Our orthopaedic workshops fit people who have lost an arm at the shoulder. Many of them cannot carry or manage a powered arm, and do not want to charge one. They need a passive arm prosthesis that fills a jacket, looks like an arm, steadies things on a table and carries a light bag. The wearer sets every joint with the other hand, and the joint then stays where it was put. The fingers can be posed but need no active grip.

The arm is worn all day against the body, in summer sweat and winter cold. Our own fitters must be able to reset and repair it. Each arm is made for one wearer. It should be mid-priced, well below a powered arm.

The first wearer's measures are: shoulder joint to elbow 281 mm, elbow to wrist crease 226 mm, and shoulder 100 mm front to back at the joint, widening to 170 mm over chest and shoulder blade. The hand wears a stock right cosmetic glove, size 7 1/4, with a long cuff.

| Need | Target or limit |
|---|---|
| Output | 60 a year, each to measure |
| Complete mass | 1.5 kg at most |
| Load in the hand, upper arm hanging | 1 kg |
| Elbow, held against | 10 N m |
| Shoulder, held against | 3.5 N m |
| Shoulder raise | 80° or more |
| Upper arm rotation | 150° or more |
| Elbow bend | 120° or more, with at least 6 secure positions |
| Wrist | Palm up to palm down |
| Any finger control | 20 N at most, through clothing |
| Front to back across the shoulder joint | 160 mm at most |
| Width at the elbow | 100 mm at most |
| Hand mount | M12 x 1.5, hand exchangeable |

The designer's answer:

**1. What the joints must hold**

- Elbow: a load in the palm lies about 326 mm from the elbow. 9.81 N x 0.326 m = 3.2 N m, and the forearm's own weight adds about 0.75, so 4 N m. The 10 N m target also covers leaning and knocks.
- Shoulder, arm level and empty: about 0.98 kg at 300 mm = 2.9 N m.
- Shoulder, arm hanging, forearm turned inward with 1 kg: the arm's axis runs 48 mm outside the pivot, so 9.81 N x 0.278 m = 2.7 N m, or about 3 with the arm's own weight.
- Mass at the hand is expensive: 100 g there adds 0.6 N m to the level arm.

**2. Load-bearing shells, not a tube inside foam**

The arm needs an outer form anyway. A nylon tube 84 mm across with a 2.4 mm wall has a section modulus near 12,200 mm³, so 10 N m makes 0.8 MPa in the full section. An inner aluminium tube, 30 x 2 mm and 200 mm long, would add 95 g and relieve nothing.

Cap, upper arm, forearm and elbow cap are PA12, printed from powder. Every arm has a different shape, so a mould would serve once. Laminating would need a plaster form for each wearer, and separate seats for the joints. Printing includes seats, collars and the forearm's socket. The holes for nuts, bushes, rivets and the hand's stud are drilled to size afterwards.

**3. A shoulder that rises without hitting its own cap**

A rigid hood over the shoulder would run into the cap's ridge before the arm is up. The upper arm shell therefore ends in two ears, and a firm foam crown on the cap fills the gap between them. The shell's edge passes 2 mm over the foam. The cloth sleeve covers both, and its elastic binding is fixed to the cap at the top. A shoe under the shell's edge lands flat on the ridge at 90°.

**4. Friction at the shoulder, not a lock**

A locked shoulder could hold 1 kg at the end of a level arm, about 9 N m. The strap's anchors lie 93 mm from the pivot, so a harness that held the cap alone would have to resist at least 95 N, and the cap would tip on the body. Friction slips first, at about half of that.

Each pivot presses a phenolic washer, 34 x 26 mm, with three disc springs at 412 N. Two pivots give 2 x 412 N x (0.3 x 15.1 mm + 0.15 x 6.6 mm) = 4.5 N m. The second term is a washer keyed to the fixed axle, which keeps the turning brass bush from dragging on springs and screw. Two copper rivets per ear carry the torque: 4.5 N m / (4 x 22.5 mm) = 50 N each.

**5. A wide ring for upper arm rotation**

The turntable must hold the 4 N m of a loaded forearm and must not rock. Its phenolic ring is 68 x 58 mm, pressed at 510 N: 510 N x (0.3 x 31.6 mm + 0.15 x 9.3 mm) = 5.5 N m. The ring opens only at 510 N x 34 mm = 17 N m, against 11.4 N m when a load in the palm of a straight arm puts 10 N m on the elbow. The fork's foot lifts off the plate sooner: it reaches 18 mm from the stud on the side to which the elbow bends, so 510 N x 18 mm = 9.2 N m, and 9 mm sideways, so 4.6. Beyond that it rocks within the journal's play, so the foot must be made wider before release. A 40 x 30 mm ring would slip at 3.4 N m.

The cup and backing plate are turned aluminium. A hardened 5 mm pin in a milled track ends the travel at 180°.

**6. An elbow that one hand can set**

Friction alone at 10 N m would need 44 N at the wrist for every change. A lock carries the load instead, and friction holds only the open joint.

- **Sector:** a 4 mm plate of 42CrMo4 has eight holes on a 24 mm radius, 19.3° apart. Beside the slot that joins them, the steel between neighbours is 3.0 mm wide at least; with ten holes it would be 1.3 mm.
- **Lock pin:** 10 N m / 24 mm = 417 N. Its 5.95 mm land fills a hole; its 3.6 mm neck passes the 4 mm slot that joins the holes.
- **Buttons:** pressing the front one opens the lock, and a ball plunger keeps it open. That takes about 11 N x tan 38.5° (a 30° ramp and 8.5° for friction) + 5 N = 14 N. The plunger holds about 10 N against the spring's 5 N, so 5 N on the back button lets the pin drop into the next hole.
- **Friction:** two square phenolic bushes grip the sector at 360 N: 2 x 0.3 x 360 N x 6.8 mm = 1.5 N m, twice the level forearm.
- **Beam:** the sector runs on as a 16 x 4 mm beam into the forearm. At its 7 mm windows, 10 N m / 156 mm³ = 64 MPa. Two bulkheads, one at each end of its socket, pass at most 300 N each into the nylon tube.

The fork is 7075-T6, milled in one piece with its stud.

**7. Wrist and hand**

The wrist has no stop, so any M12 x 1.5 hand can be screwed tight and then turned to suit. A rubber washer squeezed at 75 N gives 75 N x (0.7 + 0.2) x 12 mm = 0.8 N m. A load 18 mm off the axis asks 0.18. The acetal housing has 0.15 mm of play, because its bore closes in the cold.

Jointed fingers would add mass where it costs most, for a grip that nobody asked for. The hand is foam over a printed base, with a 2 mm annealed stainless wire in each digit. A strap round the wrist takes a bag's handle.

**8. Making, at 60 a year**

- Printed PA12: cap, shells, elbow cap, hand base.
- Turned: screws, nuts, brass bushes, phenolic rings, wrist parts, hand stud, lock pin and buttons. Fork, turntable, plate, pivot nut and pivot bush also have milled features.
- Laser-cut: sector, keyed washers and the plates under the strap's tabs. The sector is then machined, hardened, ground and plated.
- Milled: elbow bushes.
- Bent or coiled: digit wires, strap loops, lock spring.
- Moulded foam: palm, digits, crown.
- Formed or cut: felt, stretch fabric, leather, webbing, rubber.
- Bought: disc springs, ball plunger, dowel, rivets, screws and lock nuts, tapes, glove, wrist strap.

There are no cables, hoses or electrical parts.

**9. Assembly and service**

1. Press the anchor nuts into the cap; line, cover and bind it; glue on friction washers and crown.
2. Build the elbow in its fork: sector, bushes, springs, pin, lock. Then fit the elbow cap and buttons.
3. Add plate, ring and turntable, and set the M10 nut.
4. Rivet the bushes into the ears. Fix the turntable in the upper arm with three screws, and the forearm to the beam with two.
5. Fit the set wrist, then the hand and its set screw.
6. Pad the elbow, sew on the sleeve, draw on the glove and close the wrist strap round it.
7. Join arm and cap at the pivots, set the friction, run the shoulder in, set it again and tighten the jam screws. Fix the sleeve's binding to the cap at the top, screw on the strap's tabs and thread the strap.

The shoulder is reset with a screwdriver outside and a key through the felt pad inside. With the glove's cuff folded back, the sleeve rolls up to bare the elbow. A slot in the upper arm admits a 16 mm ring spanner to the turntable nut.

**10. Check against the brief**

| Target | Verdict |
|---|---|
| 60 a year, to measure | To measure: met, no hard tooling for the fitted shells; 60 a year: not shown until the hours per arm are worked out |
| 1.5 kg | Met by estimate: 1.28 kg |
| 1 kg in the hand | The joints hold it as set; to be tested on the fingers, with the load across all four; one finger alone gives way, so the wrist strap takes the bag, also to be tested with 1 kg |
| Elbow 10 N m | Not shown: the beam's 64 MPa is far below the 900 or so at which hardened and tempered 42CrMo4 yields, but the fork's foot lifts at 9.2 N m and must be widened; nylon shells to be tested |
| Steadying things on a table | Not shown: about 30 N under the palm lifts that foot; to be tried with the wider one |
| Shoulder 3.5 N m | Open: by estimate 4.5 as set, but about 3.65 at friction 0.25 after 0.1 mm of bedding, only 4% over; to be measured on each arm, and stronger springs fitted if it falls short |
| Shoulder 80° | Met: 90° |
| Rotation 150° | Met: 180° |
| Elbow 120°, 6 positions | Met: 135°, 8 positions |
| Wrist | Met: turns all round |
| Finger control 20 N | 14 N by estimate with the hand empty; to be tested through the sleeve and clothing. Missed with 1 kg on the level forearm: (4 - 1.5) N m / 24 mm = 104 N on the pin adds about 31 N at friction 0.15 on both sides. The lock must change, or the buyer must agree that the load comes off first |
| Across the shoulder 160 mm | Met: 141 mm over the screw heads |
| Elbow 100 mm | Met: 89 mm over the sleeve |
| M12 x 1.5 | Met |
| Sweat and cold | To be tested |
| Mid price | Not costed; parts and hours must be priced before release |

Trade-offs that I accept:

- The shoulder needs resetting after it beds in. Bedding of 0.1 mm takes the springs from 412 to 383 N, and at a friction of 0.25 that leaves 2 x 383 N x (0.25 x 15.1 mm + 0.15 x 6.6 mm) = 3.65 N m. Springs set to 377 N would leave 3.3 and miss the target. Each shoulder is also run in on the bench and set back to 412 N before delivery, so it starts at 3.9 N m even at that friction. After a further 0.1 mm of wear it is only 4% over on a guessed friction, so the torque at which each shoulder slips must be measured, and a wear test must show how often the fitter has to reset it.
- It does not hold 1 kg on a raised arm.
- A finger wire yields right through at about 210 MPa x 2³ / 6 = 280 N mm. The fingertips lie up to 84 mm from the struts that hold the wires. Shared by four fingertips, the load makes about 205; on one it makes about 820 and straightens the finger. A bag can fall that way, so a 16 mm strap round the wrist takes its handle: the wearer passes the strap through the handle and closes it over the back of the hand. The glove is 153 mm round under the strap and 187 mm round at the heel of the hand, so the closed strap stays on unless the foam gives way. Before release it must be tested with 1 kg. It shows outside the glove and adds 3 g.
- The wires are for posing. I expect some hundreds of full bends, still to be tested.

design.py (build123d, millimetres) builds the pieces and their assembly, and ends with product, the parts list, where each made piece names the folder of its shop programs. Its other words: bodies: what moves as one, the first standing still; joins: how the copies of a body hold; joints: a tree, each at 0 in the pose drawn; after: joints that move first; holds_by: the pair that keeps a setting, or hand, or load; stops: copies that meet at the end of a range; followers: pushed along until they touch; springs: their two ends; order: each copy with the way it comes from, and how far; show: about six seconds of the product at work; stands: false if it is held, hung or bolted down; mounted: what a wall, door or bench holds; flexes: a piece that bends as the hinge; slings: cloth or cord fast to two bodies; bends: pressed aside as the other moves; yearly: how many are made in a year; spec: the ratings, loads, sizes and flows of such a product; drives: what moves each axis; tools: tool points with their payload. Part 1 of 3:

FILE: design.py
"""Passive arm prosthesis for a right shoulder: cap, friction shoulder, turntable, locking elbow, friction wrist and wire-cored hand."""

import functools
import math

from build123d import *


# ---- Axes. Each link has X toward the hand, Y toward the body and Z to the front; the arm lies on its back.
MID = 86.4  # height of the arm's middle plane
CAP_ANGLE = 255  # from the top of the cap's dome toward the chest
ARM_ANGLE = 191
ARM_OFFSET = 48  # the upper arm's axis passes outside the shoulder pivot
UPPER_ARM = 281  # pivot to elbow
FOREARM = 226  # elbow to wrist crease
SHOULDER_SWING = 90
TABLE_SWING = 180
ELBOW_SWING = 135
DIGIT_SWING, THUMB_OPPOSED = [-30, 16], 20  # open hand until thumb and index meet; the thumb bends this much toward the fingers
LOCK_HOLES = 8
LOCK_STEP = ELBOW_SWING / (LOCK_HOLES - 1)
BEND = LOCK_STEP
PLAY = 0.05  # running fits, off the shaft
INSERT = 0.1  # knurled inserts, in a hole that is drilled to size after printing
PRINT_PLAY = 0.3  # across a printed hole or slot
ACETAL_PLAY = 0.1  # more in an acetal bore, which closes in the cold
DOWEL_FIT = 0.03  # off the reamer, for an m6 dowel
LEAD = 0.4  # lead-in chamfers
CENTRE_D = 1.6  # for the tailstock
SLIP = 0.2  # in the bores of cut washers
GAP = 0.5  # between printed parts that pass each other
M3, M3_CLEAR, M3_DRILL, M3_HEAD, SUNK_HEAD_D = 3, 3.4, 2.5, (5.5, 3), 6.72  # heads: ISO 4762, ISO 10642
M4, M4_CLEAR, M4_DRILL, M4_HEAD = 4, 4.5, 3.3, (7, 4)
TRIM_HIGH = 110  # trim lines reach this far from the middle plane

# ---- Covers
CLOTH = 0.6
FELT = 2
TAPE = 0.8  # binding
TAPE_LAP = 5  # how far the binding reaches over the edge
TAPE_FOLD = 0.5  # room between the edge and the start of the fold
RIM_STEP, RIM_RUN = 6, 6  # between two sections of a binding; sections to a length of it
SPLICE_AT = (78, -92)  # the lap in the cap's front binding

# ---- Cap: 100 inside at the pivots, opening to 170 on chest and shoulder blade. Rows: x, armpit side, neck side, half depth, fullness, y of the crest
CAP_WALL = 2.2
CAP_ROWS = [(-72, -5, 5, 4.4, 2, 0), (-70.5, -15, 15, 13, 2, 0), (-66.7, -27, 28, 23.8, 2.1, 0), (-61, -38, 42.5, 33.2, 2.2, 0), (-52, -48, 60, 41.3, 2.3, 0),
            (-40, -55, 81, 47.6, 2.4, 0), (-26.5, -59, 104, 51.7, 2.5, 1), (-11, -61, 126, 53.8, 2.6, 4), (6, -63, 143, 54.4, 2.7, 8), (21, -66, 154, 55.2, 2.7, 12),
            (35, -72.5, 161, 56.8, 2.6, 15), (45, -83, 164, 59, 2.5, 16), (52, -103, 166, 61.2, 2.4, 16), (63, -121, 168, 65.4, 2.35, 16), (80, -135, 170, 72, 2.3, 16),
            (108, -144, 170, 82, 2.3, 16), (145, -148, 170, 94, 2.3, 16)]
NECK_END, ARMPIT_END = [(-45, 99), (-30, 99)], [(52, -99), (36, -100.5)]
FRONT_RIM = [*NECK_END, (-4, 99.3), (18, 99), (39.5, 95.3), (62, 83.3), (85.5, 64.5), (110.5, 36.8), (126.5, 8), (130.5, -11), (126.5, -35.5), (114, -60), (95, -81), (77, -92.5), *ARMPIT_END]
BACK_RIM = [*NECK_END, (-10, 103), (8, 107), (27, 106.5), (48, 98), (71, 81), (96, 53), (112, 24), (117, 3), (113, -24), (100, -51), (83, -74), (67, -89.5), *ARMPIT_END]
CAP_AROUND = [(-90, -103), (-90, 99)]

# ---- Upper arm and sleeve. Rows: distance along the arm, outer side, inner side, half depth, fullness, y of the crest
ARM_WALL = 2.4
ARM_ROWS = [(-62, 11, 104, 59.8, 2.05, 56), (-51, -6, 104, 61.9, 2.1, 52), (-40, -18.5, 104, 63.5, 2.2, 50), (-28, -27, 104, 64.5, 2.35, 48), (-12, -33.5, 104, 65.2, 2.5, 46),
            (8, -38.5, 104, 65.2, 2.65, 44), (30, -41.6, 98, 64.6, 2.7, 36), (52, -43.6, 84, 62.9, 2.6, 23), (73, -44.8, 65, 60.2, 2.5, 9), (90, -45.5, 52, 57.3, 2.35, 3),
            (104, -45.8, 46.8, 54.8, 2.2, 0), (122, -45.8, 45.3, 51.8, 2.1, 0), (150, -45.3, 44, 48, 2, 0), (185, -44.2, 43, 44.7, 2, 0), (215, -43, 42.5, 42.7, 2, 0),
            (232, -42, 42, 42, 2, 0), (242, -42, 42, 42, 2, 0), (255, -42, 42.6, 42, 2, 0), (267, -42.6, 44, 42.2, 2, 0), (277, -43.2, 44.8, 42.4, 2, 0), (285, -42.7, 45.3, 42.4, 2, 0),
            (297, -40.3, 45.6, 41.8, 2, 0), (309, -38.7, 44.2, 40.7, 2, 0), (323, -37.6, 40.8, 38.5, 2, 0), (334, -37, 38.2, 37.3, 2, 0), (346, -36.6, 36.6, 36.6, 2, 0),
            (368, -34.4, 34.4, 34.4, 2, 0)]
ELBOW_BLEND = 24  # the sleeve turns the corner over this much of each link
CREASE_AT, CREASE_R, CREASE_W, CREASE_DEEP = (-2, 16), 31, 4.5, 1.4  # the fold in the crook of the elbow
SLEEVE_END, SLEEVE_HOLE_D = 80, 17  # below the elbow, under the glove; at the pivots
HOOD_RIM = [(-52, -32), (-45.5, -15), (-39.3, 0), (-31, 24.5), (-26.7, 41), (-19.7, 53.8), (-9, 61.5), (5.5, 64.3), (25.5, 62.7), (48.5, 56.2), (68, 49.5), (82, 46), (90, 46.3), (95, 49), (99, 57)]
HOOD_AROUND = [(420, 120), (420, -70), (-52, -70)]
# Shell and ears clear the cap through the whole swing. The crown between the ears is a firm pad on the cap, round about the pivot, which the shell's edge passes over.
# The sleeve lies on that pad, and its elastic binding is stitched to it at the top: the edge stays put, the cloth rolls back under the shell, and the lowered arm draws it smooth again.
CROWN_CUT = [(-16, 66), (-19, 57), (-21, 48), (-19, 37.5), (-14.5, 26), (-8.5, 14), (-2.5, 3), (3, -7), (7, -17), (9.3, -27), (9.8, -38), (10, -50)]  # the shell's edge
CROWN_AROUND = [(-70, -50), (-70, 66)]
CROWN_PAD = [(29, 59), (40, 56), (50, 52.7), (60, 48), (70, 40.4), (77, 30), (80, 17), (80.5, 0)]  # radius and height from the pivot, 2 inside the shell's edge
CROWN_PAD_FROM, CROWN_PAD_ARC = -145, 68  # about the pivot, from the arm's axis
BINDING_THIN = (41, 28)  # across the arm: here the binding leaves the ear, and closes on the cloth alone
SHOE_AT, SHOE_LONG, SHOE_W, SHOE_R = (8, -29.5), 18, 32, 82.5  # under the shell's edge: it lies flat on the cap's ridge at the end of the swing
ACCESS_D, ACCESS_W, ACCESS_AT = 25, 36, 207  # a 16 mm ring spanner swings 30 degrees on the turntable nut

# ---- Shoulder pivots
# The nut is the axle. Only the bush turns: a washer keyed on the nut keeps its drag from springs and screw, and a jam screw locks the setting.
PIVOT_THREAD, PIVOT_D, PIVOT_HEAD_D, PIVOT_HEAD_H, PIVOT_SLOT = 6, 8, 18.5, 4, 1.5
PIVOT_SHOULDER, PIVOT_LONG, SLOT_ANGLE, JAM_LONG = 2.2, 9.3, 90, 4
DOME_SHARE, SLOT_SHARE = 0.5, 0.6  # of a head's height
RELIEF = {12: (9.8, 2.5), 6: (4.6, 1.5), 4: (3, 1.2)}  # where a thread meets a shoulder: diameter, width
FRICTION_D, FRICTION_BORE, FRICTION_T, FRICTION_WEAR = 34, 26, 1.5, 0.8
CAP_SEAT_D, CAP_SEAT_IN, CAP_SEAT_OUT = FRICTION_D, 53.5, 57
NUT_D, NUT_LONG, NUT_FLATS, NUT_FLATS_LONG = 10, 9.3, 8.5, 4.2  # the flats reach 2.5 into the keyed washer: the stack may be 1.4 shorter or 1 longer, for printed seat and wear
NUT_FLANGE_D, NUT_FLANGE_T, NUT_FLANGE_FLATS = 28, 1.5, 25  # sunk flush in the cap's wall
NUT_TURN = ARM_ANGLE - CAP_ANGLE  # the flats lie along the hanging arm, whose weight bears on the barrel's round sides
EAR_IN, EAR_OUT = CAP_SEAT_OUT + FRICTION_T, 65.2
BUSH_D, BUSH_LONG, BUSH_CUP_D, BUSH_FLANGE_T = 19, 6.5, 16.5, 1.8
RIVET_D, RIVET_HOLE_D, RIVET_GRIP, RIVET_HEAD, RIVET_SINK_D = 3, 3.1, 4, (5.3, 1.8), 6.5
RIVET_R, RIVET_ANGLE, LUG_W, LUG_TURN = 22.5, 25, 9, -30  # from the pivot, to each side of the lug's middle line; that line from the arm's axis
PIVOT_WASHER = (16, 4)  # outside, thickness
PIVOT_SPRING, PIVOT_SPRINGS = (16, 8.2, 0.6, 1.05), 3  # DIN 2093 B: outside, inside, thickness, free height; in series
# Each spring gives 412 N, three quarters of the way to flat. At a friction of 0.3 both pivots slip at 4.5 N m, 16 N at the elbow; at 0.25 and after 0.1 of bedding, at 3.65.
# The level arm asks 2.9 N m, and 1 kg in the hand of the hanging arm 3.0 at most.
PIVOT_SPRING_SET = 0.34
NUT_PAD_D, KEY_HOLE_D = 29, 5  # flush with the lining; a key reaches the jam screw through it

# ---- Turntable; heights from its face
TABLE_D, TABLE_FLANGE_D, TABLE_FLANGE_T, TABLE_H, TABLE_FLOOR, TABLE_WALL = 68, 72, 2, 13, 5, 4.5
TABLE_HUB_D, TABLE_HUB_H, TABLE_SCREW_AT = 24, 10, 8.5
TABLE_BUSH_D, TABLE_BUSH_FLANGE_D, TABLE_BUSH_FLANGE_T = 17, 22, 1.5
DISC_D, DISC_BORE, DISC_T, DISC_WEAR = 68, 58, 1.5, 1  # the friction ring; all that it passes has room for this much wear
PLATE_T, PLATE_HOLE_D, PLATE_HOLE_R = 3.5, 16, 18  # the plate that backs it
PLATE_KEY_FLOAT = 0.3  # the stop pin keys the plate in a radial slot, so that pin and journal both enter
JOURNAL_D, JOURNAL_LONG, JOURNAL_FLATS, JOURNAL_FLATS_LONG, STUD_THREAD, STUD_LONG = 14, 18, 12, 2.5, 10, 35
TABLE_BUSH = (JOURNAL_D, TABLE_BUSH_D - PLAY, TABLE_HUB_H - GAP, TABLE_BUSH_FLANGE_D, TABLE_BUSH_FLANGE_T)
TABLE_WASHER = (22, 2.5)  # keyed on the journal: outside, thickness
TABLE_NUT = (16, 8.4, 15, 11.4)  # ISO 7040 M10: across flats, their height, collar, whole height
TABLE_SPRING, TABLE_SPRINGS = (20, 10.2, 0.8, 1.35), 3  # DIN 2093 B, in series
TABLE_SPRING_SET = 0.25  # each, 510 N: 0.5 MPa on the ring holds 5.5 N m, and the level forearm with 1 kg asks 4
SHELL_END_R, TABLE_SCREW_R = 42, 41.7
TABLE_PIN_D, TABLE_PIN_LONG, TABLE_PIN_SUNK, TABLE_PIN_HOLE = 5, 16, 8.5, 11  # in the fork; ISO 8734
TRACK_R, TRACK_W, TRACK_DEEP = 25.5, 5.5, 3.5  # the pin's track; its ends are the stops

# ---- Elbow, about its axis
# One hand sets it: the front button opens the lock and a detent keeps it open, while friction holds the forearm where it is put.
# A touch on the back button trips the detent, and the spring drives the pin into the next hole.
FORK_FRONT, FORK_BACK, FORK_H, FORK_FACE, FORK_FLOOR = 18, -TRACK_R - TABLE_PIN_D, 18, 42, 34
FORK_NOSE_R, FORK_NOSE_ENDS = 12.5, (81, -60)
SECTOR_T, SECTOR_R, SECTOR_GAP = 4, 31, 0.1
BEAM_FRONT, BEAM_BACK, BEAM_END, BEAM_SCREWS = -5, -21, 91, (66, 84)  # the beam lies behind the forearm's axis, to clear the turntable
BEAM_MIDDLE = (BEAM_FRONT + BEAM_BACK) / 2
STOP_FACE, STOP_ROOT = [(-FORK_FLOOR, 9), (-FORK_FLOOR, 15)], [(-20, 21), (-26, 0)]  # a lug, as it meets the floor of the fork
STOP_OVER = 1.5  # degrees past each end hole, so that the pin finds its hole before the lug meets
SECTOR_WINDOWS = [(-12.5, -9, 12), (3.5, -13.5, 9), (19, -7, 11), (-12, 8.5, 8), (0, 14.5, 8), (12, 8.5, 8), *[(x, BEAM_MIDDLE, 7) for x in (34, 45, 56, 75)]]
ELBOW_PIN_D, ELBOW_PIN_SHOULDER, ELBOW_PIN_LONG, ELBOW_THREAD, ELBOW_HEAD_D, ELBOW_HEAD_H = 8, 20.5, 32, 6, 17, 3
ELBOW_BUSH_W, ELBOW_BUSH_R, ELBOW_BUSH_LONG = 16, 5, 8  # square: they slide in the ears without turning, and grip the sector
ELBOW_SPRING, ELBOW_SPRINGS = (16, 8.2, 0.6, 1.05), 2  # DIN 2093 B, in series
ELBOW_SPRING_SET = 0.28  # each, 360 N: the bushes hold 1.5 N m, twice the level forearm
ELBOW_WASHER = (12, 6.4, 1.6)  # ISO 7089 M6
ELBOW_NUT = (10, 5.2, 9.4, 7)  # ISO 7040 M6
LOCK_R, LOCK_D, LOCK_HOLE_D, LOCK_NECK_D, LOCK_SLOT, LOCK_TRAVEL = 24, 6, 6.1, 3.6, 4, 8
LOCK_NECK_AT, LOCK_NECK_TO, LOCK_LEAD, LOCK_THREAD, LOCK_THREAD_LONG = 3.4, 10.3, 0.3, 4, 8  # the neck is in the sector from 5.4 of the travel on
LOCK_RAMP_D, LOCK_RAMP_ANGLE, LOCK_GROOVE_W, LOCK_GROOVE_DEEP = 4.6, 30, 2.4, 0.7  # the detent's ball climbs the ramp, and holds 10 N in the groove
DETENT_D, DETENT_LONG, DETENT_BALL_D, DETENT_STROKE, DETENT_SLOT, DETENT_AT = 5, 12, 3, 0.9, 0.8, 3.1  # ball plunger M5; its nose from the pin's axis
BUTTON_D, BUTTON_BORE, BUTTON_CHAMFER = 14, 9, 1
LOCK_SPRING_D, LOCK_WIRE, LOCK_COILS, LOCK_SPRING_FREE, LOCK_SPRING_FITTED = 8.2, 0.6, 9, 27, 17  # 3 N locked, 5 N open
BALL_R, BALL_WALL, BALL_SLOT, BALL_SLOT_END_D, BALL_FINGER_D = 40.5, 1.6, 5, 8, 20
BALL_SCREW_AT, BALL_POST_D, BALL_POST_FLOOR, BALL_SCREW_LONG, BALL_TAP_DEEP = (-37.8, 13), 8, 10, 16, 7  # two screws on each side
BALL_RIB_T, BALL_RIB_WINDOWS = 1.4, [(-23, 23, 17), (-2, 23, 17)]  # a rib from each post to the tip stands on the fork's cheek; x, z and diameter
BALL_SPOKE, BALL_SPOKE_PLAY, BALL_SPOKES = (2.4, 3.5), 0.1, [(0, 25), (0, -10), (0, -45), (-15, -64), (-38, -64)]  # wide, high; on the ears' edges, each side of the slot: x of the start, heading
TABLE_FACE = FORK_FACE + PLATE_T + DISC_T
SHELL_END = UPPER_ARM - TABLE_FACE - TABLE_FLANGE_T

# ---- Forearm, from the elbow
GLOVE_T, GLOVE_CUFF, CUFF_SLANT = 1, 64, 8  # the cuff reaches higher on the thumb side
GLOVE_ARM = [(-18, 47), (10, 44.2), (38, 41.3), (66, 38.4), (94, 35.3), (124, 32.2), (152, 29.3), (178, 27.3), (198, 25.8)]  # place, radius
FOREARM_WALL, FOREARM_END = 2.2, 196
FOREARM_TOP = [(21, 38.6), (44, 37.4), (GLOVE_CUFF, 36.5), (SLEEVE_END + 1, 34.8)]  # under the sleeve
GLOVE_PLAY = 0.15
CROOK_CUT = [(14, -19), (34, -1), (50, 7), (70, 15.5), (86, 21), (96, 25), (104, 31.5), (108, 42)]  # at full flexion, however the turntable stands, sleeve, padding and glove pass between it and the upper arm
CROOK_AROUND = [(14, 42)]
CROOK_PAD_T, CROOK_PAD_FROM = 1, 55  # backs the cuff of the glove
SOCKET_FROM, SOCKET_WALL = 59, 4
BULKHEAD_T, BULKHEAD_HOLE_D, BULKHEAD_HOLE_AT = 2.4, 14, (12, 0)  # one at each end of the beam's socket takes its load into the whole tube

# ---- Wrist; heights from the forearm's end
# It turns all round, so the hand is screwed tight onto its seat wherever the thread leaves the palm.
HOUSING_D, HOUSING_LONG, HOUSING_FLANGE_D, HOUSING_FLANGE_T, HOUSING_SCREW_AT, HOUSING_SCREW_R, HOUSING_TAP_DEEP = 42, 14, 48, 2.5, -7, 24.9, 7
SPINDLE_D, SPINDLE_FLANGE_D, SPINDLE_FLANGE_T, SPINDLE_JOURNAL, SPINDLE_RELIEF_D, SPINDLE_LONG = 20, 34, 7, 23.5, 16, 32
HOUSING_BORE = SPINDLE_D + ACETAL_PLAY
RUBBER_D, RUBBER_BORE, RUBBER_T, RUBBER_SEAT_D, RUBBER_SUNK, RUBBER_SQUEEZE = 26, 22, 3, 27, 1.3, 0.5  # 50 Shore A, 75 N: slips at 0.8 N m
RING_D, RING_T, RING_THREAD, RING_PITCH, RING_SCREW_LONG = 28, 6, 18, 1, 5  # the nut that sets the squeeze, from none to 1 mm
RING_KEY_D = 7  # a key through the forearm frees the nut and holds it while the hand is turned
TOMMY_D, TOMMY_DEEP = 4, 8  # a bar in the spindle's flange holds it while the hand is tightened
HAND_THREAD, HAND_PITCH, HAND_STUD_LONG, SPINDLE_THREAD_TO = 12, 1.5, 15, 20  # M12 x 1.5 from the face on, the usual face between a hand and a wrist
SHANK_D, SHANK_LONG, HAND_STUD_BORE, SHANK_BORE, SHANK_BORE_DEEP = 14, 18, 7, 10, 14
SET_SCREW_LONG, SET_SCREW_AT = 8, 4.2  # on the stud's full thread, past its relief
SPINDLE_TOP = HOUSING_FLANGE_T - RUBBER_SUNK + RUBBER_T - RUBBER_SQUEEZE + SPINDLE_FLANGE_T

# ---- Hand, from the wrist crease. Rings of the glove run from the thumb side over the back of the hand, and home along the palm
WRIST_RINGS = [(-12, 23.4, 25.3), (1, 22.7, 27)]  # x, half thickness, half width
PALM_RINGS = {
    18: [(-2, 30), (-14, 25), (-21.5, 16), (-24.5, 5), (-24, -7), (-21, -18), (-13, -27), (-3, -31), (8, -30), (17, -25), (22, -16), (25, -6), (29, 4), (30.5, 15), (25, 26), (12, 31.5)],
    41: [(-7, 34), (-20, 26), (-27.5, 16), (-31, 5), (-30, -7), (-26, -19), (-20, -28), (-10, -36), (3, -36), (12, -28), (14, -18), (14, -7), (20, 3), None, None, (9, 37.5)],
    66: [(-14, 37), (-26, 25), (-32, 16), (-34.5, 4), (-33.5, -6), (-30, -17), (-26, -25), (-19, -36), (-3, -36), (1, -26), (1, -17), (1, -6), (3, 3), (7, 14), (10, 25), (4, 36.5)]}
FINGERS = {  # z, half width, joints (x, y, half thickness), tip
    "Index": (28, 9.3, [(83, -9.5, 13), (97, -9, 11.5), (109, -7, 11), (118.5, 2, 9.7), (125.5, 11, 9.2), (131, 21, 8.2)], (137, 30.5)),
    "Middle": (8.5, 9.3, [(84, -19, 13), (99, -18, 11.2), (112.5, -13.5, 10.5), (121.5, -4, 9.5), (128.5, 6, 9), (133.5, 16, 8.2)], (138.5, 26.5)),
    "Ring": (-11, 9, [(82, -18, 12.5), (95, -17, 10.5), (107, -13.5, 10), (116, -6.5, 9), (122.5, 1.5, 8.5), (127, 10, 7.7)], (131, 18)),
    "Little": (-29.5, 8.2, [(78, -13, 11.5), (88, -14, 9.5), (98, -13.5, 8.6), (106.5, -9, 8), (112.5, -3, 7.6), (117, 3.5, 7)], (121, 10))}
THUMB = [((36, 8, 17), None), ((55, 25, 29), 15), ((72, 30, 34), 11.2), ((85, 33.5, 36.5), 10.8), ((97, 36.5, 38), 10.1), ((107, 39, 38.7), 7.4), ((113.5, 41, 39), None)]
NAIL_LONG, NAIL_W, NAIL_PROUD = 13, 10, 0.45
WRIST_STRAP_W, WRIST_STRAP_T, WRIST_STRAP_AT = 16, 1.5, -17  # takes a bag's handle; round the glove's waist, so that it can't slip over the hand
KNUCKLE, THUMB_ROOT = 86, (74, 30.5, 34)  # where the digits bend
FINGER_HALF = 9.4  # half the room that a finger has
WIRE_D, WIRE_SUNK, WIRE_KNEE, WIRE_BEND_R, WIRE_HOOK_R, WIRE_HOOK_LEG, THUMB_WIRE_LONG = 2, 32, 6, 10, 2.5, 4, 29  # annealed
SOCKET_D, VENT_D = 2.3, 3  # drilled; powder, chips and air leave by a cross hole at the socket's end, which lies on the strut's neutral axis
WIRE_TIP = 25  # at most, past a finger's middle joint
BASE_D, BASE_T, BASE_HUB_D, BASE_HUB_LONG = 45, 4, 22, 26
STRUT_D, STRUT_ROOT_D, STRUT_LONG, STRUT_SUNK = 7.5, 11, 68, 7  # tapered: 22 MPa at most as a wire is curled; they end close to the knuckles, so the wires bend there
BASE_AT = FOREARM_END + SPINDLE_TOP - FOREARM

# ---- Harness. Rows of the strap, from the front loop on: flat run, angle of the bend, its radius, slant of its line
STRAP_W, STRAP_T, STRAP_FOLD_R = 30, 1, 1.75
STRAP_ROWS = [(50, -61, 16, -2), (32, -59, 38, -52), (38, -154, 9, -54), (37.4, 49, 31, -10), (27, 123.1, 24, 49), (42.6, -188.2, 15, -56.2), (45.6, 185, STRAP_FOLD_R, 0)]
STRAP_TIP, STRAP_TAIL, STRAP_HEM = (25, 12, 100, 0), 55, 25  # the free end that sets the length; the end that is sewn round the rear loop
PAD_W, PAD_T, PAD_ROWS, PAD_LEAD, PAD_END = 30, 3, (3, 6), 12, 26
HOOK_W, HOOK_AT = 25, 8  # hooks on the whole tail, loops as far on the strap: 40 shorter or longer, they still share 80
ANCHORS = {1: ((88, 31), 7), -1: ((23, 91), 57)}  # front and back: place on the cap, heading of the strap
TABS = {1: (-3, 12, -19.5, 2), -1: (0, 28, 0, -15.8)}  # the flap's start, fold and place beside the screw; swing of its loop; the strap lies flat in its loops
TAB_T, TAB_D, TAB_EYE, TAB_FOLD, TAB_FLAP, TAB_CORNER = 1.5, 29, (1.5, 2), 188, 15, 9
TAB_PLATE_D, TAB_PLATE_T = 25, 0.8  # steel, glued and sewn under the tab: the screw's head can't pull through it
STITCH_D, STITCH_R, STITCHES, STITCH_FROM, STITCH_ARC = 1.2, 10.5, 13, -25, 230
LOOP_WIRE, LOOP_W, LOOP_H, LOOP_GAP = 2.5, 38, 8, 0.2  # hard-drawn wire; along its middle
ANCHOR_THREAD, ANCHOR_HEAD_D, ANCHOR_HEAD_H, ANCHOR_SLOT = 4, 8, 2.2, 1
ANCHOR_SHOULDER_D, ANCHOR_SHOULDER, ANCHOR_LONG = 5.5, TAB_PLATE_T + TAB_T, 6.7  # the shoulder seats on the nut, and the tab swivels on it
ANCHOR_BOSS_D, ANCHOR_BOSS_H = 20, 1.8  # above the cover
ANCHOR_NUT_D, ANCHOR_FLANGE_D, ANCHOR_FLANGE_T = 7, 12, 1.2  # sunk flush in the cap's wall, under the lining
ANCHOR_NUT_LONG = ANCHOR_BOSS_H + CLOTH + CAP_WALL - ANCHOR_FLANGE_T

UP, DOWN = (Align.CENTER, Align.CENTER, Align.MIN), (Align.CENTER, Align.CENTER, Align.MAX)
AT_SHOULDER = Pos(0, 0, MID)
AT_CAP = AT_SHOULDER * Rot(0, 0, CAP_ANGLE)
AT_ARM = AT_SHOULDER * Rot(0, 0, ARM_ANGLE) * Pos(0, -ARM_OFFSET)
AT_ELBOW = AT_ARM * Pos(UPPER_ARM, 0)
AT_FOREARM = AT_ELBOW * Rot(0, 0, BEND)
AT_HAND = AT_FOREARM * Pos(FOREARM, 0)
TABLE_IN_ARM = Pos(UPPER_ARM - TABLE_FACE, 0) * Rot(0, -90, 0)
WRIST_IN_FOREARM = Pos(FOREARM_END, 0) * Rot(0, 90, 0)
FOREARM_IN_ARM = Plane(Pos(UPPER_ARM, 0) * Rot(0, 0, BEND))
SIDES = [Rot(0, 0, 0), Rot(180, 0, 0)]  # front and back


# ---------------------------------------------------------------- Sculpted bodies


def even(rows, count):
    """Rows at even steps, on curves that pass through the given ones and never overshoot them."""
    steps = [math.hypot(b[0] - a[0], max(abs(v - u) for u, v in zip(a[1:4], b[1:4]))) for a, b in zip(rows, rows[1:])]
    rates = [[(v - u) / h for u, v in zip(a, b)] for a, b, h in zip(rows, rows[1:], steps)]
    slopes = [rates[0], *([2 * p * q / (p + q) if p * q > 0 else 0 for p, q in zip(a, b)] for a, b in zip(rates, rates[1:])), rates[-1]]
    out = []
    for i in range(count):
        s, k = i * sum(steps) / (count - 1), 0
        while k < len(steps) - 1 and s > steps[k]:
            s, k = s - steps[k], k + 1
        t, h = s / steps[k], steps[k]
        out.append([(1 + 2 * t) * (1 - t) ** 2 * a + t * (1 - t) ** 2 * h * p + t * t * (3 - 2 * t) * b + t * t * (t - 1) * h * q
                    for a, b, p, q in zip(rows[k], rows[k + 1], slopes[k], slopes[k + 1])])
    return out


def oval(y0, y1, high, full, crest, count):
    """Points round a section across X. full: 2 is an ellipse, 3 is nearly square."""
    middle, half, points = (y0 + y1) / 2, (y1 - y0) / 2, []
    for k in range(count):
        turn = 2 * math.pi * (k - 2.5) / count
        c, s = math.cos(turn), math.sin(turn)
        r = (abs(c) ** full + abs(s) ** full) ** (-1 / full)
        points.append(Vector(0, middle + half * r * c + (crest - middle) * (1 - (r * c) ** 2), high * r * s))
    return points


def hull(rings, grow):
    """The loft through rings of points, grown square to its surface; its two ends stay flat."""
    wires = []
    for i, ring in enumerate(rings):
        before, after = rings[max(i - 1, 0)], rings[min(i + 1, len(rings) - 1)]
        moves = [(ring[(k + 1) % len(ring)] - ring[k - 1]).cross(after[k] - before[k]).normalized() * grow for k in range(len(ring))]
        if i in (0, len(rings) - 1):
            way = (ring[5] - ring[0]).cross(ring[10] - ring[0]).normalized()
            along = sum(move.dot(way) for move in moves) / len(moves)
            moves = [move + way * (along - move.dot(way)) for move in moves]
        wires.append(Wire([Edge.make_spline([p + move for p, move in zip(ring, moves)], periodic=True, parameters=list(range(len(ring) + 1)))]))
    return Solid.make_loft(wires)


@functools.cache
def cap_body(grow=0):
    """The outside of the cap's socket, running on past its rim."""
    return hull([[p + Vector(x, 0, 0) for p in oval(*row, 28)] for x, *row in even(CAP_ROWS, 38)], grow)


@functools.cache
def arm_body(grow=0, end=math.inf):
    """The inside of the sleeve from the hood round the elbow, or as far as end."""
    rings, radius = [], ELBOW_BLEND / math.tan(math.radians(BEND / 2))
    for x, *row in even(ARM_ROWS, 90):
        if x > end:
            break
        past = x - UPPER_ARM + ELBOW_BLEND
        run = min(max(past, 0), 2 * ELBOW_BLEND)
        at = Plane(Pos(UPPER_ARM - ELBOW_BLEND, radius) * Rot(0, 0, BEND * run / (2 * ELBOW_BLEND)) * Pos(past - run, -radius))
        ring = []
        for p in oval(*row, 36):
            x, y, _ = FOREARM_IN_ARM.to_local_coords(at.from_local_coords(p))
            fade = min(max(2 * x / CREASE_R, 0), 1) * min(max(1 + 1.5 * y / CREASE_R, 0), 1)
            dip = CREASE_DEEP * fade * math.exp(-(((math.dist((x, y), CREASE_AT) - CREASE_R) / CREASE_W) ** 2))
            ring.append(at.from_local_coords(p * (1 - dip / p.length)))
        rings.append(ring)
    return hull(rings, grow)


def shell_body(grow=0):
    return arm_body(grow, SHELL_END + 10)


def rim_line(rim, inset=0):
    """A trim line seen from the front; what stays lies on its right."""
    line = Edge.make_spline([Vector(*p) for p in rim])
    if not inset:
        return line
    return Edge.make_spline([line @ (k / 40) + (line % (k / 40)).cross(Vector(0, 0, inset)) for k in range(41)])


def trim(rim, around, low=-TRIM_HIGH, high=TRIM_HIGH, inset=0):
    """The room within a trim line, closed by straight sides through the corners around."""
    line = rim_line(rim, inset)
    sides = Wire.make_polygon([line @ 1, *around, line @ 0], close=False)
    return Solid.extrude(Face(Wire([line, *sides.edges()])).translate((0, 0, low)), (0, 0, high - low))


def cap_rim(side):
    return FRONT_RIM if side > 0 else BACK_RIM


def cap_trim(side, inset=0):
    return trim(cap_rim(side), CAP_AROUND, *sorted((0, TRIM_HIGH * side)), inset)


def surface(body):
    return body.faces().filter_by(GeomType.BSPLINE)[0]


@functools.cache
def rim_planes(which):
    """Planes across the rim of the hood (0) or of the cap's front (1) or back (-1), all laid in front, with X pointing into the wall."""
    body = cap_body(CLOTH - rim_thickness(which) / 2) if which else shell_body(CLOTH - rim_thickness(which) / 2)
    rim, around = (cap_rim(which), CAP_AROUND) if which else (HOOD_RIM, HOOD_AROUND)
    skin, cut = surface(body), (body & trim(rim, around, 0)).faces().filter_by(GeomType.EXTRUSION)
    edge = Wire([e for e in cut.edges() if e.center().Z > 1])
    ends = (0, 1) if math.dist(tuple(edge @ 0)[:2], rim[0]) < math.dist(tuple(edge @ 1)[:2], rim[0]) else (1, 0)
    count, planes = RIM_RUN * round(edge.length / RIM_STEP / RIM_RUN), []
    for k in range(count + 1):
        share = ends[0] + (ends[1] - ends[0]) * k / count
        point, way = edge @ share, (edge % share) * (ends[1] - ends[0])
        if k in (0, count):
            point, way = Vector(point.X, point.Y, 0), Vector(0, 0, -1 if k else 1)
        inward = way.cross(skin.normal_at(point))
        planes.append(Plane(point, x_dir=way.cross(skin.normal_at(point + inward * TAPE_LAP / 2)), z_dir=way))
    return planes


def rim_thickness(which):
    return CLOTH + (CAP_WALL + FELT if which else ARM_WALL)


def along_rim(wires):
    sides = [face for k in range(0, len(wires) - 1, RIM_RUN) for face in Shell.make_loft(wires[k:k + RIM_RUN + 1]).faces()]
    return Solid(Shell([Face(wires[0]), *sides, Face(wires[-1])]))


def both_halves(half):
    """A front half and its mirror image, as one solid."""
    front = [face for face in half.faces() if face.center().Z > PLAY]
    return Solid(Shell(front + [face.mirror(Plane.XY) for face in front]))


def tape_section(over, closed=0):
    """The tape folded round an edge of that thickness, before its two edges are trimmed; closed: how much less its inner leg stands off."""
    with BuildSketch() as across:
        SlotCenterPoint((TAPE_LAP, -closed / 2), (-TAPE_FOLD, -closed / 2), over - closed + 2 * TAPE)
        SlotCenterPoint((TAPE_LAP, -closed / 2), (-TAPE_FOLD, -closed / 2), over - closed, mode=Mode.SUBTRACT)
        split(bisect_by=Plane.YZ.offset(2 * TAPE_LAP), keep=Keep.BOTTOM)
    return across.face().outer_wire()


def binding_body(planes, over):
    section = tape_section(over)
    return along_rim([plane * section for plane in planes])


@functools.cache
def anchor_plane(side):
    """On the cap's boss at a strap anchor: Z out of the wall, X along the strap."""
    (x, y), heading = ANCHORS[side]
    point, out = max(surface(cap_body(CLOTH)).find_intersection_points(Axis((x, y, 0), (0, 0, 1))), key=lambda hit: hit[0].Z * side)
    way = Vector(1, 0, 0).rotate(Axis.Z, heading)
    return Plane(point, x_dir=way - Vector(0, 0, way.dot(out) / out.Z), z_dir=out).offset(ANCHOR_BOSS_H)


def mean(points):
    return sum(points, Vector()) / len(points)


def sculpt(points, quads, grow=0):
    """The smooth solid over a net of four-sided fields (Catmull-Clark), grown square to its surface."""
    fans = {}
    for quad in quads:
        for k in range(4):
            fans.setdefault(quad[k], []).append((quad[k], quad[k - 3], quad[k - 2], quad[k - 1]))

    def handles(net):
        inner = {(a, b): (net[a] * len(fan) + (net[b] + net[d]) * 2 + net[c]) / (len(fan) + 5) for fan in fans.values() for a, b, c, d in fan}
        return inner, {v: mean([inner[corner[:2]] for corner in fan]) for v, fan in fans.items()}

    def through(goal, passes):
        net = goal
        for _ in range(passes):
            on = handles(net)[1]
            net = {v: net[v] + goal[v] - on[v] for v in fans}
        return net

    net = through({v: points[v] for v in fans}, 3)
    inner, on = handles(net)
    if grow:
        out = through({v: mean([(inner[a, b] - on[v]).cross(inner[a, d] - on[v]) for a, b, c, d in fan]).normalized() * grow for v, fan in fans.items()}, 5)
        inner, on = handles({v: net[v] + out[v] for v in fans})
    beside = {(a, d): inner[a, b] for fan in fans.values() for a, b, c, d in fan}
    rim = {pair: (inner[pair] + beside[pair]) / 2 for pair in inner}
    return Solid(Shell([Face.make_bezier_surface([[on[a], rim[a, d], rim[d, a], on[d]], [rim[a, b], inner[a, b], inner[d, a], rim[d, c]],
                                                  [rim[b, a], inner[b, c], inner[c, d], rim[c, d]], [on[b], rim[b, c], rim[c, b], on[c]]]) for a, b, c, d in quads]))


@functools.cache
def hand_body(grow=0):
    """The outside of the glove, from above its cuff to the fingertips."""
    points, quads = [], []

    def ring(spots):
        points.extend(spots)
        return list(range(len(points) - len(spots), len(points)))

    def round_ring(centre, way, half, wide, count, start):
        across = (Vector(0, 0, 1) - way * way.Z).normalized()
        turns = [math.radians(start + 360 * k / count) for k in range(count)]
        return ring([centre + across * (wide * math.cos(t)) + way.cross(across) * (half * math.sin(t)) for t in turns])

    def bridge(a, b, open_at=()):
        quads.extend((a[k - 1], a[k], b[k], b[k - 1]) for k in range(len(a)) if k not in open_at)

    rings = [round_ring(Vector(x, 0, 0), Vector(1, 0, 0), half, wide, 16, 360 / 32) for x, half, wide in [(x - FOREARM, r, r) for x, r in GLOVE_ARM] + WRIST_RINGS]
    rings += [ring([spot and Vector(x, *spot) for spot in row]) for x, row in PALM_RINGS.items()]
    quads.extend((rings[0][k], rings[0][15 - k], rings[0][14 - k], rings[0][k + 1]) for k in range(7))
    roots = []
    for z, wide, joints, tip in FINGERS.values():
        path = [Vector(joints[0][0] - 10, joints[0][1], z), *(Vector(x, y, z) for x, y, _ in joints), Vector(*tip, z)]
        widths = [1.08 * wide, *(wide * (1 - 0.015 * k) for k in range(1, len(joints)))]
        finger = [round_ring(path[k + 1], (path[k + 2] - path[k]).normalized(), half, min(widths[k], half), 4, 45) for k, (_, _, half) in enumerate(joints)]
        way, end = (path[-1] - path[-2]).normalized(), 0.62 * joints[-1][2]
        finger.append(round_ring(path[-1] - way * end / 2, way, end, end, 4, 45))
        for a, b in zip(finger, finger[1:]):
            bridge(a, b)
        quads.append(tuple(finger[-1]))
        roots.append(finger[0])
    quads.extend((a[1], b[0], b[3], a[2]) for a, b in zip(roots, roots[1:]))  # the webs
    rings.append([v for root in roots for v in root[:2]] + [v for root in roots[::-1] for v in root[2:]])
    heel, middle, knuckles = rings[-4:-1]
    for a, b in zip(rings, rings[1:]):
        bridge(a, b, (13, 14, 15) if a in (heel, middle) else ())  # the thumb grows out of this opening
    thumb, path = [[*heel[14:], middle[15], *knuckles[:11:-1], middle[12], *heel[12:14]]], [Vector(spot) for spot, _ in THUMB]
    for k, (_, half) in enumerate(THUMB[1:-1]):
        thumb.append(round_ring(path[k + 1], (path[k + 2] - path[k]).normalized(), half, 0.95 * half, 10, -47))
        bridge(*thumb[-2:])
    tip = ring([path[-1]])[0]
    quads.extend((thumb[-1][k - 2], thumb[-1][k - 1], thumb[-1][k], tip) for k in range(0, 10, 2))
    return sculpt(points, quads, grow)


def forearm_body(wall=0):
    """The forearm under sleeve and glove, or the room inside a wall."""
    below = [(x, r - GLOVE_T - GLOVE_PLAY - wall) for x, r in GLOVE_ARM if x > SLEEVE_END]
    with BuildPart() as body:
        with BuildSketch():
            with BuildLine():
                top = Spline(*[(x, r - wall) for x, r in FOREARM_TOP])
                lower = Spline(*below)
                Line(top @ 1, lower @ 0)
                Polyline(lower @ 1, (below[-1][0], 0), (FOREARM_TOP[0][0], 0), top @ 0)
            make_face()
        revolve(axis=Axis.X)
    return body.part.rotate(Axis.X, 180)


def radial(radius, z):
    """Three places round the Z axis, each with its Z pointing outward."""
    return [Rot(0, 0, turn) * Pos(radius, 0, z) * Rot(0, 90, 0) for turn in (0, 120, 240)]


def round_edges(part, diameter, z):
    """The circle of that size at that height."""
    return [e for e in part.edges().filter_by(GeomType.CIRCLE) if abs(e.radius - diameter / 2) < 1e-4 and abs(e.arc_center.Z - z) < 1e-4]


def washer(outside, bore, thick):
    with BuildPart() as part:
        Cylinder(outside / 2, thick, align=UP)
        if bore:
            Hole(bore / 2)
    return part.part


def flatted(d, flats):
    """A circle with two flats, which lie along X."""
    with BuildSketch() as section:
        Circle(d / 2)
        Rectangle(2 * d, flats, mode=Mode.INTERSECT)
    return section.sketch


def keyed_washer(outside, thick, d, flats):
    with BuildPart() as part:
        Cylinder(outside / 2, thick, align=UP)
        extrude(flatted(d + SLIP, flats + SLIP), thick, mode=Mode.SUBTRACT)
    return part.part


def flanged_bush(bore, outside, long, flange_d, flange_t):
    """The flange stands on z = 0, and the sleeve hangs below it."""
    with BuildPart() as bush:
        Cylinder(flange_d / 2, flange_t, align=UP)
        Cylinder(outside / 2, long, align=DOWN)
        Hole(bore / 2)
        chamfer(round_edges(bush, outside, -long) + round_edges(bush, bore, flange_t), LEAD)
    return bush.part


# ---------------------------------------------------------------- Cap


def make_cap_socket():
    with BuildPart() as socket:
        add(cap_body())
        add(cap_trim(1) + cap_trim(-1), mode=Mode.INTERSECT)
        with Locations(*SIDES):  # flat seats for the pivots, with a pilot for the friction washer
            Cylinder(CAP_SEAT_D / 2, CAP_SEAT_OUT, align=UP)
            Cylinder((FRICTION_BORE - PRINT_PLAY) / 2, EAR_IN - FRICTION_WEAR, align=UP)
        with Locations(*[anchor_plane(side).location for side in ANCHORS]):
            Cylinder(ANCHOR_BOSS_D / 2, 2 * ANCHOR_NUT_LONG, align=DOWN)
        add(cap_body(-CAP_WALL), mode=Mode.SUBTRACT)
        extrude(Rot(0, 0, NUT_TURN) * flatted(NUT_FLANGE_D + PRINT_PLAY, NUT_FLANGE_FLATS + PRINT_PLAY), CAP_SEAT_IN, both=True, mode=Mode.SUBTRACT)
        Cylinder(NUT_D / 2, 3 * CAP_SEAT_OUT, mode=Mode.SUBTRACT)
        with Locations(*[anchor_plane(side).offset(-ANCHOR_NUT_LONG).location for side in ANCHORS]):
            Cylinder((ANCHOR_FLANGE_D + PRINT_PLAY) / 2, ANCHOR_NUT_LONG, align=DOWN, mode=Mode.SUBTRACT)
            Cylinder((ANCHOR_NUT_D - INSERT) / 2, 3 * ANCHOR_NUT_LONG, mode=Mode.SUBTRACT)
    return socket.part


def cap_holes(side, lining):
    """Holes in a cover or lining, as (x, y, diameter); the lining runs on unbroken over the anchor's nut."""
    x, y, _ = anchor_plane(side).offset(-ANCHOR_BOSS_H).origin
    return [(0, 0, NUT_PAD_D + GAP)] if lining else [(0, 0, CAP_SEAT_D + GAP), (x, y, ANCHOR_BOSS_D + 3 * GAP)]


def cap_panel(side, lining):
    inside, outside = (-CAP_WALL - FELT, -CAP_WALL) if lining else (0, CLOTH)
    with BuildPart() as panel:
        add(cap_body(outside))
        add(cap_trim(side), mode=Mode.INTERSECT)
        add(cap_body(inside), mode=Mode.SUBTRACT)
        for x, y, d in cap_holes(side, lining):
            with Locations((x, y)):
                Cylinder(d / 2, 4 * MID, mode=Mode.SUBTRACT)
    return panel.part


def make_front_cover():
    return cap_panel(1, False)


def make_back_cover():
    return cap_panel(-1, False)


def make_front_lining():
    return cap_panel(1, True)


def make_back_lining():
    return cap_panel(-1, True)


def cap_binding(side):
    with BuildPart() as binding:
        planes = rim_planes(side)
        add(binding_body(planes, rim_thickness(side)))
        if side > 0:
            k = min(range(len(planes)), key=lambda k: math.dist(tuple(planes[k].origin)[:2], SPLICE_AT))
            add(binding_body([planes[k].offset(along) for along in (-RIM_STEP / 2, RIM_STEP / 2)], rim_thickness(side) + TAPE))
        add(trim(cap_rim(side), CAP_AROUND, inset=TAPE_LAP), mode=Mode.SUBTRACT)
        if side < 0:
            mirror(about=Plane.XY, mode=Mode.REPLACE)
    return binding.part


def make_front_binding():
    return cap_binding(1)


def make_back_binding():
    return cap_binding(-1)


# ---------------------------------------------------------------- Shoulder pivots and anchors


def slotted_screw(head_d, head_h, slot, steps):
    """A domed screw; steps: the shank's diameters, each with the depth that it reaches."""
    with BuildPart() as screw:
        with BuildSketch(Plane.XZ):
            with BuildLine():
                sides = Polyline((0, head_h), (0, 0), (head_d / 2, 0), (head_d / 2, (1 - DOME_SHARE) * head_h))
                TangentArc(sides @ 0, sides @ 1, tangent=(1, 0))
            make_face()
        revolve(axis=Axis.Z)
        for (_, start), (d, end) in zip([(0, 0), *steps], steps):
            with Locations((0, 0, -start)):
                Cylinder(d / 2, end - start, align=DOWN)
        chamfer(round_edges(screw, steps[-1][0], -steps[-1][1]), LEAD)
        with Locations((0, 0, (1 - SLOT_SHARE) * head_h)):
            Box(2 * head_d, slot, head_h, align=UP, mode=Mode.SUBTRACT)
    return screw.part


def disc_spring(outside, inside, thick, high):
    with BuildPart() as disc:
        with BuildSketch(Plane.XZ):
            Polygon((outside / 2, 0), (outside / 2, thick), (inside / 2, high), (inside / 2, high - thick), align=None)
        revolve(axis=Axis.Z)
    return disc.part


def spring_stack(spring, count, pressed):
    """The places of disc springs in series, the lowest on its outer edge, and the height of them all."""
    high = spring[3] - pressed
    return [Pos(0, 0, (k + k % 2) * high) * SIDES[k % 2] for k in range(count)], count * high


def shoulder_screw(head_d, head_h, slot, shoulder_d, shoulder, thread, long):
    neck, wide = RELIEF[thread]
    return slotted_screw(head_d, head_h, slot, [(shoulder_d, shoulder), (neck, shoulder + wide), (thread, long)])


def make_pivot_screw():
    return shoulder_screw(PIVOT_HEAD_D, PIVOT_HEAD_H, PIVOT_SLOT, PIVOT_D - PLAY, PIVOT_SHOULDER, PIVOT_THREAD, PIVOT_LONG)


def make_pivot_nut():
    with BuildPart() as nut:
        extrude(flatted(NUT_FLANGE_D, NUT_FLANGE_FLATS), -NUT_FLANGE_T)
        Cylinder((NUT_D - PLAY) / 2, NUT_LONG, align=UP)
        chamfer(round_edges(nut, NUT_D - PLAY, NUT_LONG), LEAD)
        with Locations(*[(0, side * (NUT_FLATS + NUT_D) / 2, NUT_LONG) for side in (1, -1)]):
            Box(NUT_D, NUT_D, NUT_FLATS_LONG, align=DOWN, mode=Mode.SUBTRACT)
        Hole(PIVOT_THREAD / 2)
    return nut.part


def make_pivot_washer():
    return keyed_washer(*PIVOT_WASHER, NUT_D - PLAY, NUT_FLATS)


def make_friction_washer():
    return washer(FRICTION_D, FRICTION_BORE, FRICTION_T)


RIVET_SPOTS = [Vector(RIVET_R, 0).rotate(Axis.Z, side * RIVET_ANGLE) for side in (1, -1)]


def flange_outline():
    """The friction face, with one lug for both rivets."""
    with BuildSketch() as outline:
        Circle(FRICTION_D / 2)
        with Locations((RIVET_SPOTS[0].X + LUG_W / 2, 0)):
            RectangleRounded(RIVET_R, 2 * RIVET_SPOTS[0].Y + LUG_W, LUG_W / 2, align=(Align.MAX, Align.CENTER))
        fillet([v for v in outline.vertices() if abs(Vector(v).length - FRICTION_D / 2) < PLAY and v.Y], LUG_W)
    return outline.sketch


def make_pivot_bush():
    """Its flange is the ear's friction face and is riveted to the ear; its cup holds the springs, so that none of their force goes through the shell."""
    with BuildPart() as bush:
        extrude(flange_outline(), BUSH_FLANGE_T)
        Cylinder((BUSH_D - PLAY) / 2, BUSH_LONG, align=UP)
        with Locations((0, 0, BUSH_LONG)):
            CounterBoreHole(NUT_D / 2, BUSH_CUP_D / 2, BUSH_LONG - BUSH_FLANGE_T)
        chamfer(round_edges(bush, BUSH_D - PLAY, BUSH_LONG) + round_edges(bush, NUT_D, 0), LEAD)
        with Locations(*RIVET_SPOTS):
            Hole(RIVET_HOLE_D / 2)
    return bush.part


def make_nut_pad():
    return washer(NUT_PAD_D, KEY_HOLE_D, FELT)


def make_anchor_screw():
    return shoulder_screw(ANCHOR_HEAD_D, ANCHOR_HEAD_H, ANCHOR_SLOT, ANCHOR_SHOULDER_D, ANCHOR_SHOULDER, ANCHOR_THREAD, ANCHOR_LONG)


def make_anchor_nut():
    with BuildPart() as nut:
        Cylinder(ANCHOR_FLANGE_D / 2, ANCHOR_FLANGE_T, align=DOWN)
        Cylinder(ANCHOR_NUT_D / 2, ANCHOR_NUT_LONG, align=UP)  # knurled
        Hole(ANCHOR_THREAD / 2)
        chamfer(round_edges(nut, ANCHOR_NUT_D, ANCHOR_NUT_LONG), LEAD)
    return nut.part


# ---------------------------------------------------------------- Upper arm


def table_screws():
    return [TABLE_IN_ARM * place for place in radial(TABLE_SCREW_R, TABLE_SCREW_AT)]


EARS = [Pos(0, ARM_OFFSET) * side for side in SIDES]
CAP_IN_ARM = EARS[0] * Rot(0, 0, CAP_ANGLE - ARM_ANGLE)
BUSHES = [EARS[0] * Rot(0, 0, LUG_TURN) * side * Pos(0, 0, EAR_IN) for side in SIDES]
RIVETS = [bush * Pos(spot.X, spot.Y, RIVET_GRIP) for bush in BUSHES for spot in RIVET_SPOTS]  # under their outer heads


def stop_shoe():
    with BuildPart() as shoe:
        with Locations(SHOE_AT):
            Box(SHOE_LONG, SHOE_LONG, SHOE_W, align=(Align.MIN, Align.MAX, Align.CENTER))
        add(shell_body(-ARM_WALL / 2), mode=Mode.INTERSECT)
        with Locations(EARS[0]):
            Cylinder(SHOE_R, 2 * SHOE_W, mode=Mode.SUBTRACT)
        add(CAP_IN_ARM * Rot(0, 0, SHOULDER_SWING) * cap_body(CLOTH), mode=Mode.SUBTRACT)
    return shoe.part


def ear_pads():
    """Behind the bushes' flanges; they stop short of the binding."""
    with BuildPart() as pads:
        for bush in BUSHES:
            extrude(bush * Pos(0, 0, BUSH_FLANGE_T) * flange_outline(), EAR_OUT - EAR_IN - BUSH_FLANGE_T - ARM_WALL / 2)
        add(trim(HOOD_RIM, HOOD_AROUND, inset=TAPE_LAP + PRINT_PLAY), mode=Mode.INTERSECT)
    return pads.part

def make_upper_arm_shell():
    with BuildPart() as shell:
        add(shell_body())
        add(trim(HOOD_RIM, HOOD_AROUND), mode=Mode.INTERSECT)
        add(shell_body(-ARM_WALL), mode=Mode.SUBTRACT)
        add(stop_shoe())
        add(trim(CROWN_CUT, CROWN_AROUND), mode=Mode.SUBTRACT)
        with Locations(TABLE_IN_ARM):  # the collar that takes the turntable
            Cylinder(SHELL_END_R - ARM_WALL / 2, TABLE_H, align=UP)
            Cylinder((TABLE_D + PRINT_PLAY) / 2, TABLE_H, align=UP, mode=Mode.SUBTRACT)
        split(bisect_by=Plane.YZ.offset(SHELL_END), keep=Keep.BOTTOM)
        chamfer([e for e in shell.edges().filter_by(GeomType.CIRCLE) if abs(e.arc_center.X - SHELL_END) < 1e-4], LEAD)
        with Locations(*table_screws()):
            CounterSinkHole(M3_CLEAR / 2, SUNK_HEAD_D / 2, 2 * TABLE_WALL, 90)
            Cylinder(SUNK_HEAD_D / 2, ARM_WALL, align=UP, mode=Mode.SUBTRACT)
        with BuildSketch(Plane.XZ.shift_origin((ACCESS_AT, 0, 0))):
            SlotOverall(ACCESS_W, ACCESS_D, rotation=90)
        extrude(amount=-ARM_OFFSET, mode=Mode.SUBTRACT)
        add(ear_pads())
        with Locations(EARS[0]):
            Cylinder(BUSH_D / 2, 3 * EAR_OUT, mode=Mode.SUBTRACT)
        with Locations(*RIVETS):  # their heads lie sunk under the sleeve
            Cylinder(RIVET_HOLE_D / 2, RIVET_GRIP, align=DOWN, mode=Mode.SUBTRACT)
            Cylinder(RIVET_SINK_D / 2, RIVET_GRIP, align=UP, mode=Mode.SUBTRACT)
    return shell.part


def crown_body(start, arc):
    """The room under the sleeve that the shell's edge leaves free, over that arc about the pivot."""
    with BuildPart() as crown:
        with BuildSketch(EARS[0] * Rot(0, 0, start) * Plane.XZ.location):
            with BuildLine():
                crest = Spline(*CROWN_PAD, *[(r, -z) for r, z in CROWN_PAD[-2::-1]])
                Polyline(crest @ 1, (0, (crest @ 1).Y), (0, (crest @ 0).Y), crest @ 0)
            make_face()
        revolve(axis=Axis(EARS[0]), revolution_arc=arc)
        add(shell_body(-TAPE), mode=Mode.INTERSECT)
    return crown.part


def make_hood_pad():  # firm foam
    with BuildPart() as pad:
        add(crown_body(CROWN_PAD_FROM, CROWN_PAD_ARC))
        add(trim(HOOD_RIM, HOOD_AROUND), mode=Mode.INTERSECT)
        add(CAP_IN_ARM * cap_body(CLOTH), mode=Mode.SUBTRACT)
        with Locations(EARS[0]):  # room for the bushes' lugs
            Cylinder(CROWN_PAD[0][0] + GAP, 4 * MID, mode=Mode.SUBTRACT)
    return pad.part


@functools.cache
def sleeve_panel():
    with BuildPart() as sleeve:
        add(arm_body(CLOTH))
        add(trim(HOOD_RIM, HOOD_AROUND, 0), mode=Mode.INTERSECT)
        with Locations(FOREARM_IN_ARM.location * Pos(SLEEVE_END, 0)):
            Box(100, 200, 200, align=(Align.MIN, Align.CENTER, Align.CENTER), mode=Mode.SUBTRACT)
        add(arm_body(), mode=Mode.SUBTRACT)
        with Locations(EARS[0]):
            Cylinder(SLEEVE_HOLE_D / 2, 4 * MID, mode=Mode.SUBTRACT)
    return sleeve.part


def make_front_sleeve():  # two panels, sewn along the arm's outer and inner side
    return sleeve_panel()


def make_back_sleeve():
    with BuildPart() as sleeve:
        add(sleeve_panel())
        mirror(about=Plane.XY, mode=Mode.REPLACE)
    return sleeve.part


def make_hood_binding():
    with BuildPart() as binding:
        ear, crown = BINDING_THIN
        shares = [min(max((ear - plane.origin.Y) / (ear - crown), 0), 1) if plane.origin.X < 0 else 0 for plane in rim_planes(0)]
        sections = [plane * tape_section(rim_thickness(0), ARM_WALL * share) for plane, share in zip(rim_planes(0), shares)]
        add(both_halves(along_rim(sections) - trim(HOOD_RIM, HOOD_AROUND, inset=TAPE_LAP)))
    return binding.part


TRACK_HALF = TABLE_SWING / 2 - math.degrees((TRACK_W - TABLE_PIN_D) / 2 / TRACK_R)
TRACK_SPOTS = [Vector(-TRACK_R, 0).rotate(Axis.Z, k * TRACK_HALF) for k in (1, 0, -1)]


def make_turntable():
    with BuildPart() as table:
        Cylinder(TABLE_FLANGE_D / 2, TABLE_FLANGE_T, align=UP)
        Cylinder(TABLE_D / 2, TABLE_H, align=UP)
        with BuildSketch(Plane.XY.offset(TABLE_FLOOR)):
            Circle(TABLE_D / 2 - TABLE_WALL)
        extrude(amount=TABLE_H, mode=Mode.SUBTRACT)
        Cylinder(TABLE_HUB_D / 2, TABLE_HUB_H, align=UP)
        Hole(TABLE_BUSH_D / 2)
        chamfer(round_edges(table, TABLE_D, TABLE_H) + round_edges(table, TABLE_BUSH_D, TABLE_HUB_H), LEAD)
        with BuildSketch():
            SlotArc(Edge.make_three_point_arc(*TRACK_SPOTS), TRACK_W)
        extrude(amount=TRACK_DEEP, mode=Mode.SUBTRACT)
        with Locations(*radial(TABLE_D / 2, TABLE_SCREW_AT)):
            Cylinder(M3 / 2, 3 * TABLE_WALL, mode=Mode.SUBTRACT)
    return table.part


def make_turntable_bush():
    return flanged_bush(*TABLE_BUSH)


def make_turntable_disc():
    return washer(DISC_D, DISC_BORE, DISC_T)


PLATE_HOLES = [(PLATE_HOLE_R, 0), (-PLATE_HOLE_R, 0)]


def key_slot():
    with BuildSketch() as slot:
        with Locations((0, -TRACK_R)):
            SlotCenterToCenter(PLATE_KEY_FLOAT, TABLE_PIN_D + PLAY, rotation=90)
    return slot.sketch


def make_turntable_plate():
    with BuildPart() as plate:
        Cylinder(DISC_D / 2, PLATE_T, align=UP)
        Cylinder((DISC_BORE - SLIP) / 2, PLATE_T + DISC_T - DISC_WEAR, align=UP)  # pilot for the ring
        Hole(JOURNAL_D / 2)
        chamfer(round_edges(plate, JOURNAL_D, 0), LEAD)
        extrude(key_slot(), PLATE_T + DISC_T, mode=Mode.SUBTRACT)  # the stop pin keys it to the fork
        with Locations(*PLATE_HOLES):
            Hole(PLATE_HOLE_D / 2)
    return plate.part


def make_turntable_washer():
    return keyed_washer(*TABLE_WASHER, JOURNAL_D - PLAY, JOURNAL_FLATS)


# ---------------------------------------------------------------- Elbow

BALL_SCREWS = [(BALL_SCREW_AT[0], side * BALL_SCREW_AT[1]) for side in (1, -1)]
BALL_POSTS = [Pos(x, y) * side * Pos(0, 0, FORK_H / 2) for side in SIDES for x, y in BALL_SCREWS]  # on the fork's cheeks
LOCK_SPOTS = [Vector(-LOCK_R, 0).rotate(Axis.Z, -k * LOCK_STEP) for k in range(LOCK_HOLES)]
TABLE_PIN_IN_ELBOW = Pos(-FORK_FACE, -TRACK_R) * Rot(0, -90, 0)
EAR_MIDDLE = (FORK_H + SECTOR_T) / 4 + SECTOR_GAP / 2
DETENT_IN_ELBOW = Pos(-LOCK_R, 0, EAR_MIDDLE) * Rot(0, 0, FORK_NOSE_ENDS[0] - 90) * Rot(90, 0, 0) * Pos(0, 0, -DETENT_AT)  # Z toward the lock pin
BUTTON_LONG = BALL_R - FORK_H / 2 - LOCK_TRAVEL
BUTTON_POCKET = LOCK_SPRING_FITTED - LOCK_TRAVEL
BUTTON_TAP = LOCK_THREAD_LONG + 1.5
BUTTON_DRILL = BUTTON_TAP + 1.5
LOCK_SEAT, LOCK_BACK_SEAT = FORK_H / 2 + LOCK_SPRING_FITTED, -FORK_H / 2 - BUTTON_POCKET
LOCK_RAMP_TO = LOCK_NECK_TO + (LOCK_D - PLAY - LOCK_RAMP_D) / 2 / math.tan(math.radians(LOCK_RAMP_ANGLE))
LOCK_GROOVE_AT = EAR_MIDDLE + LOCK_TRAVEL
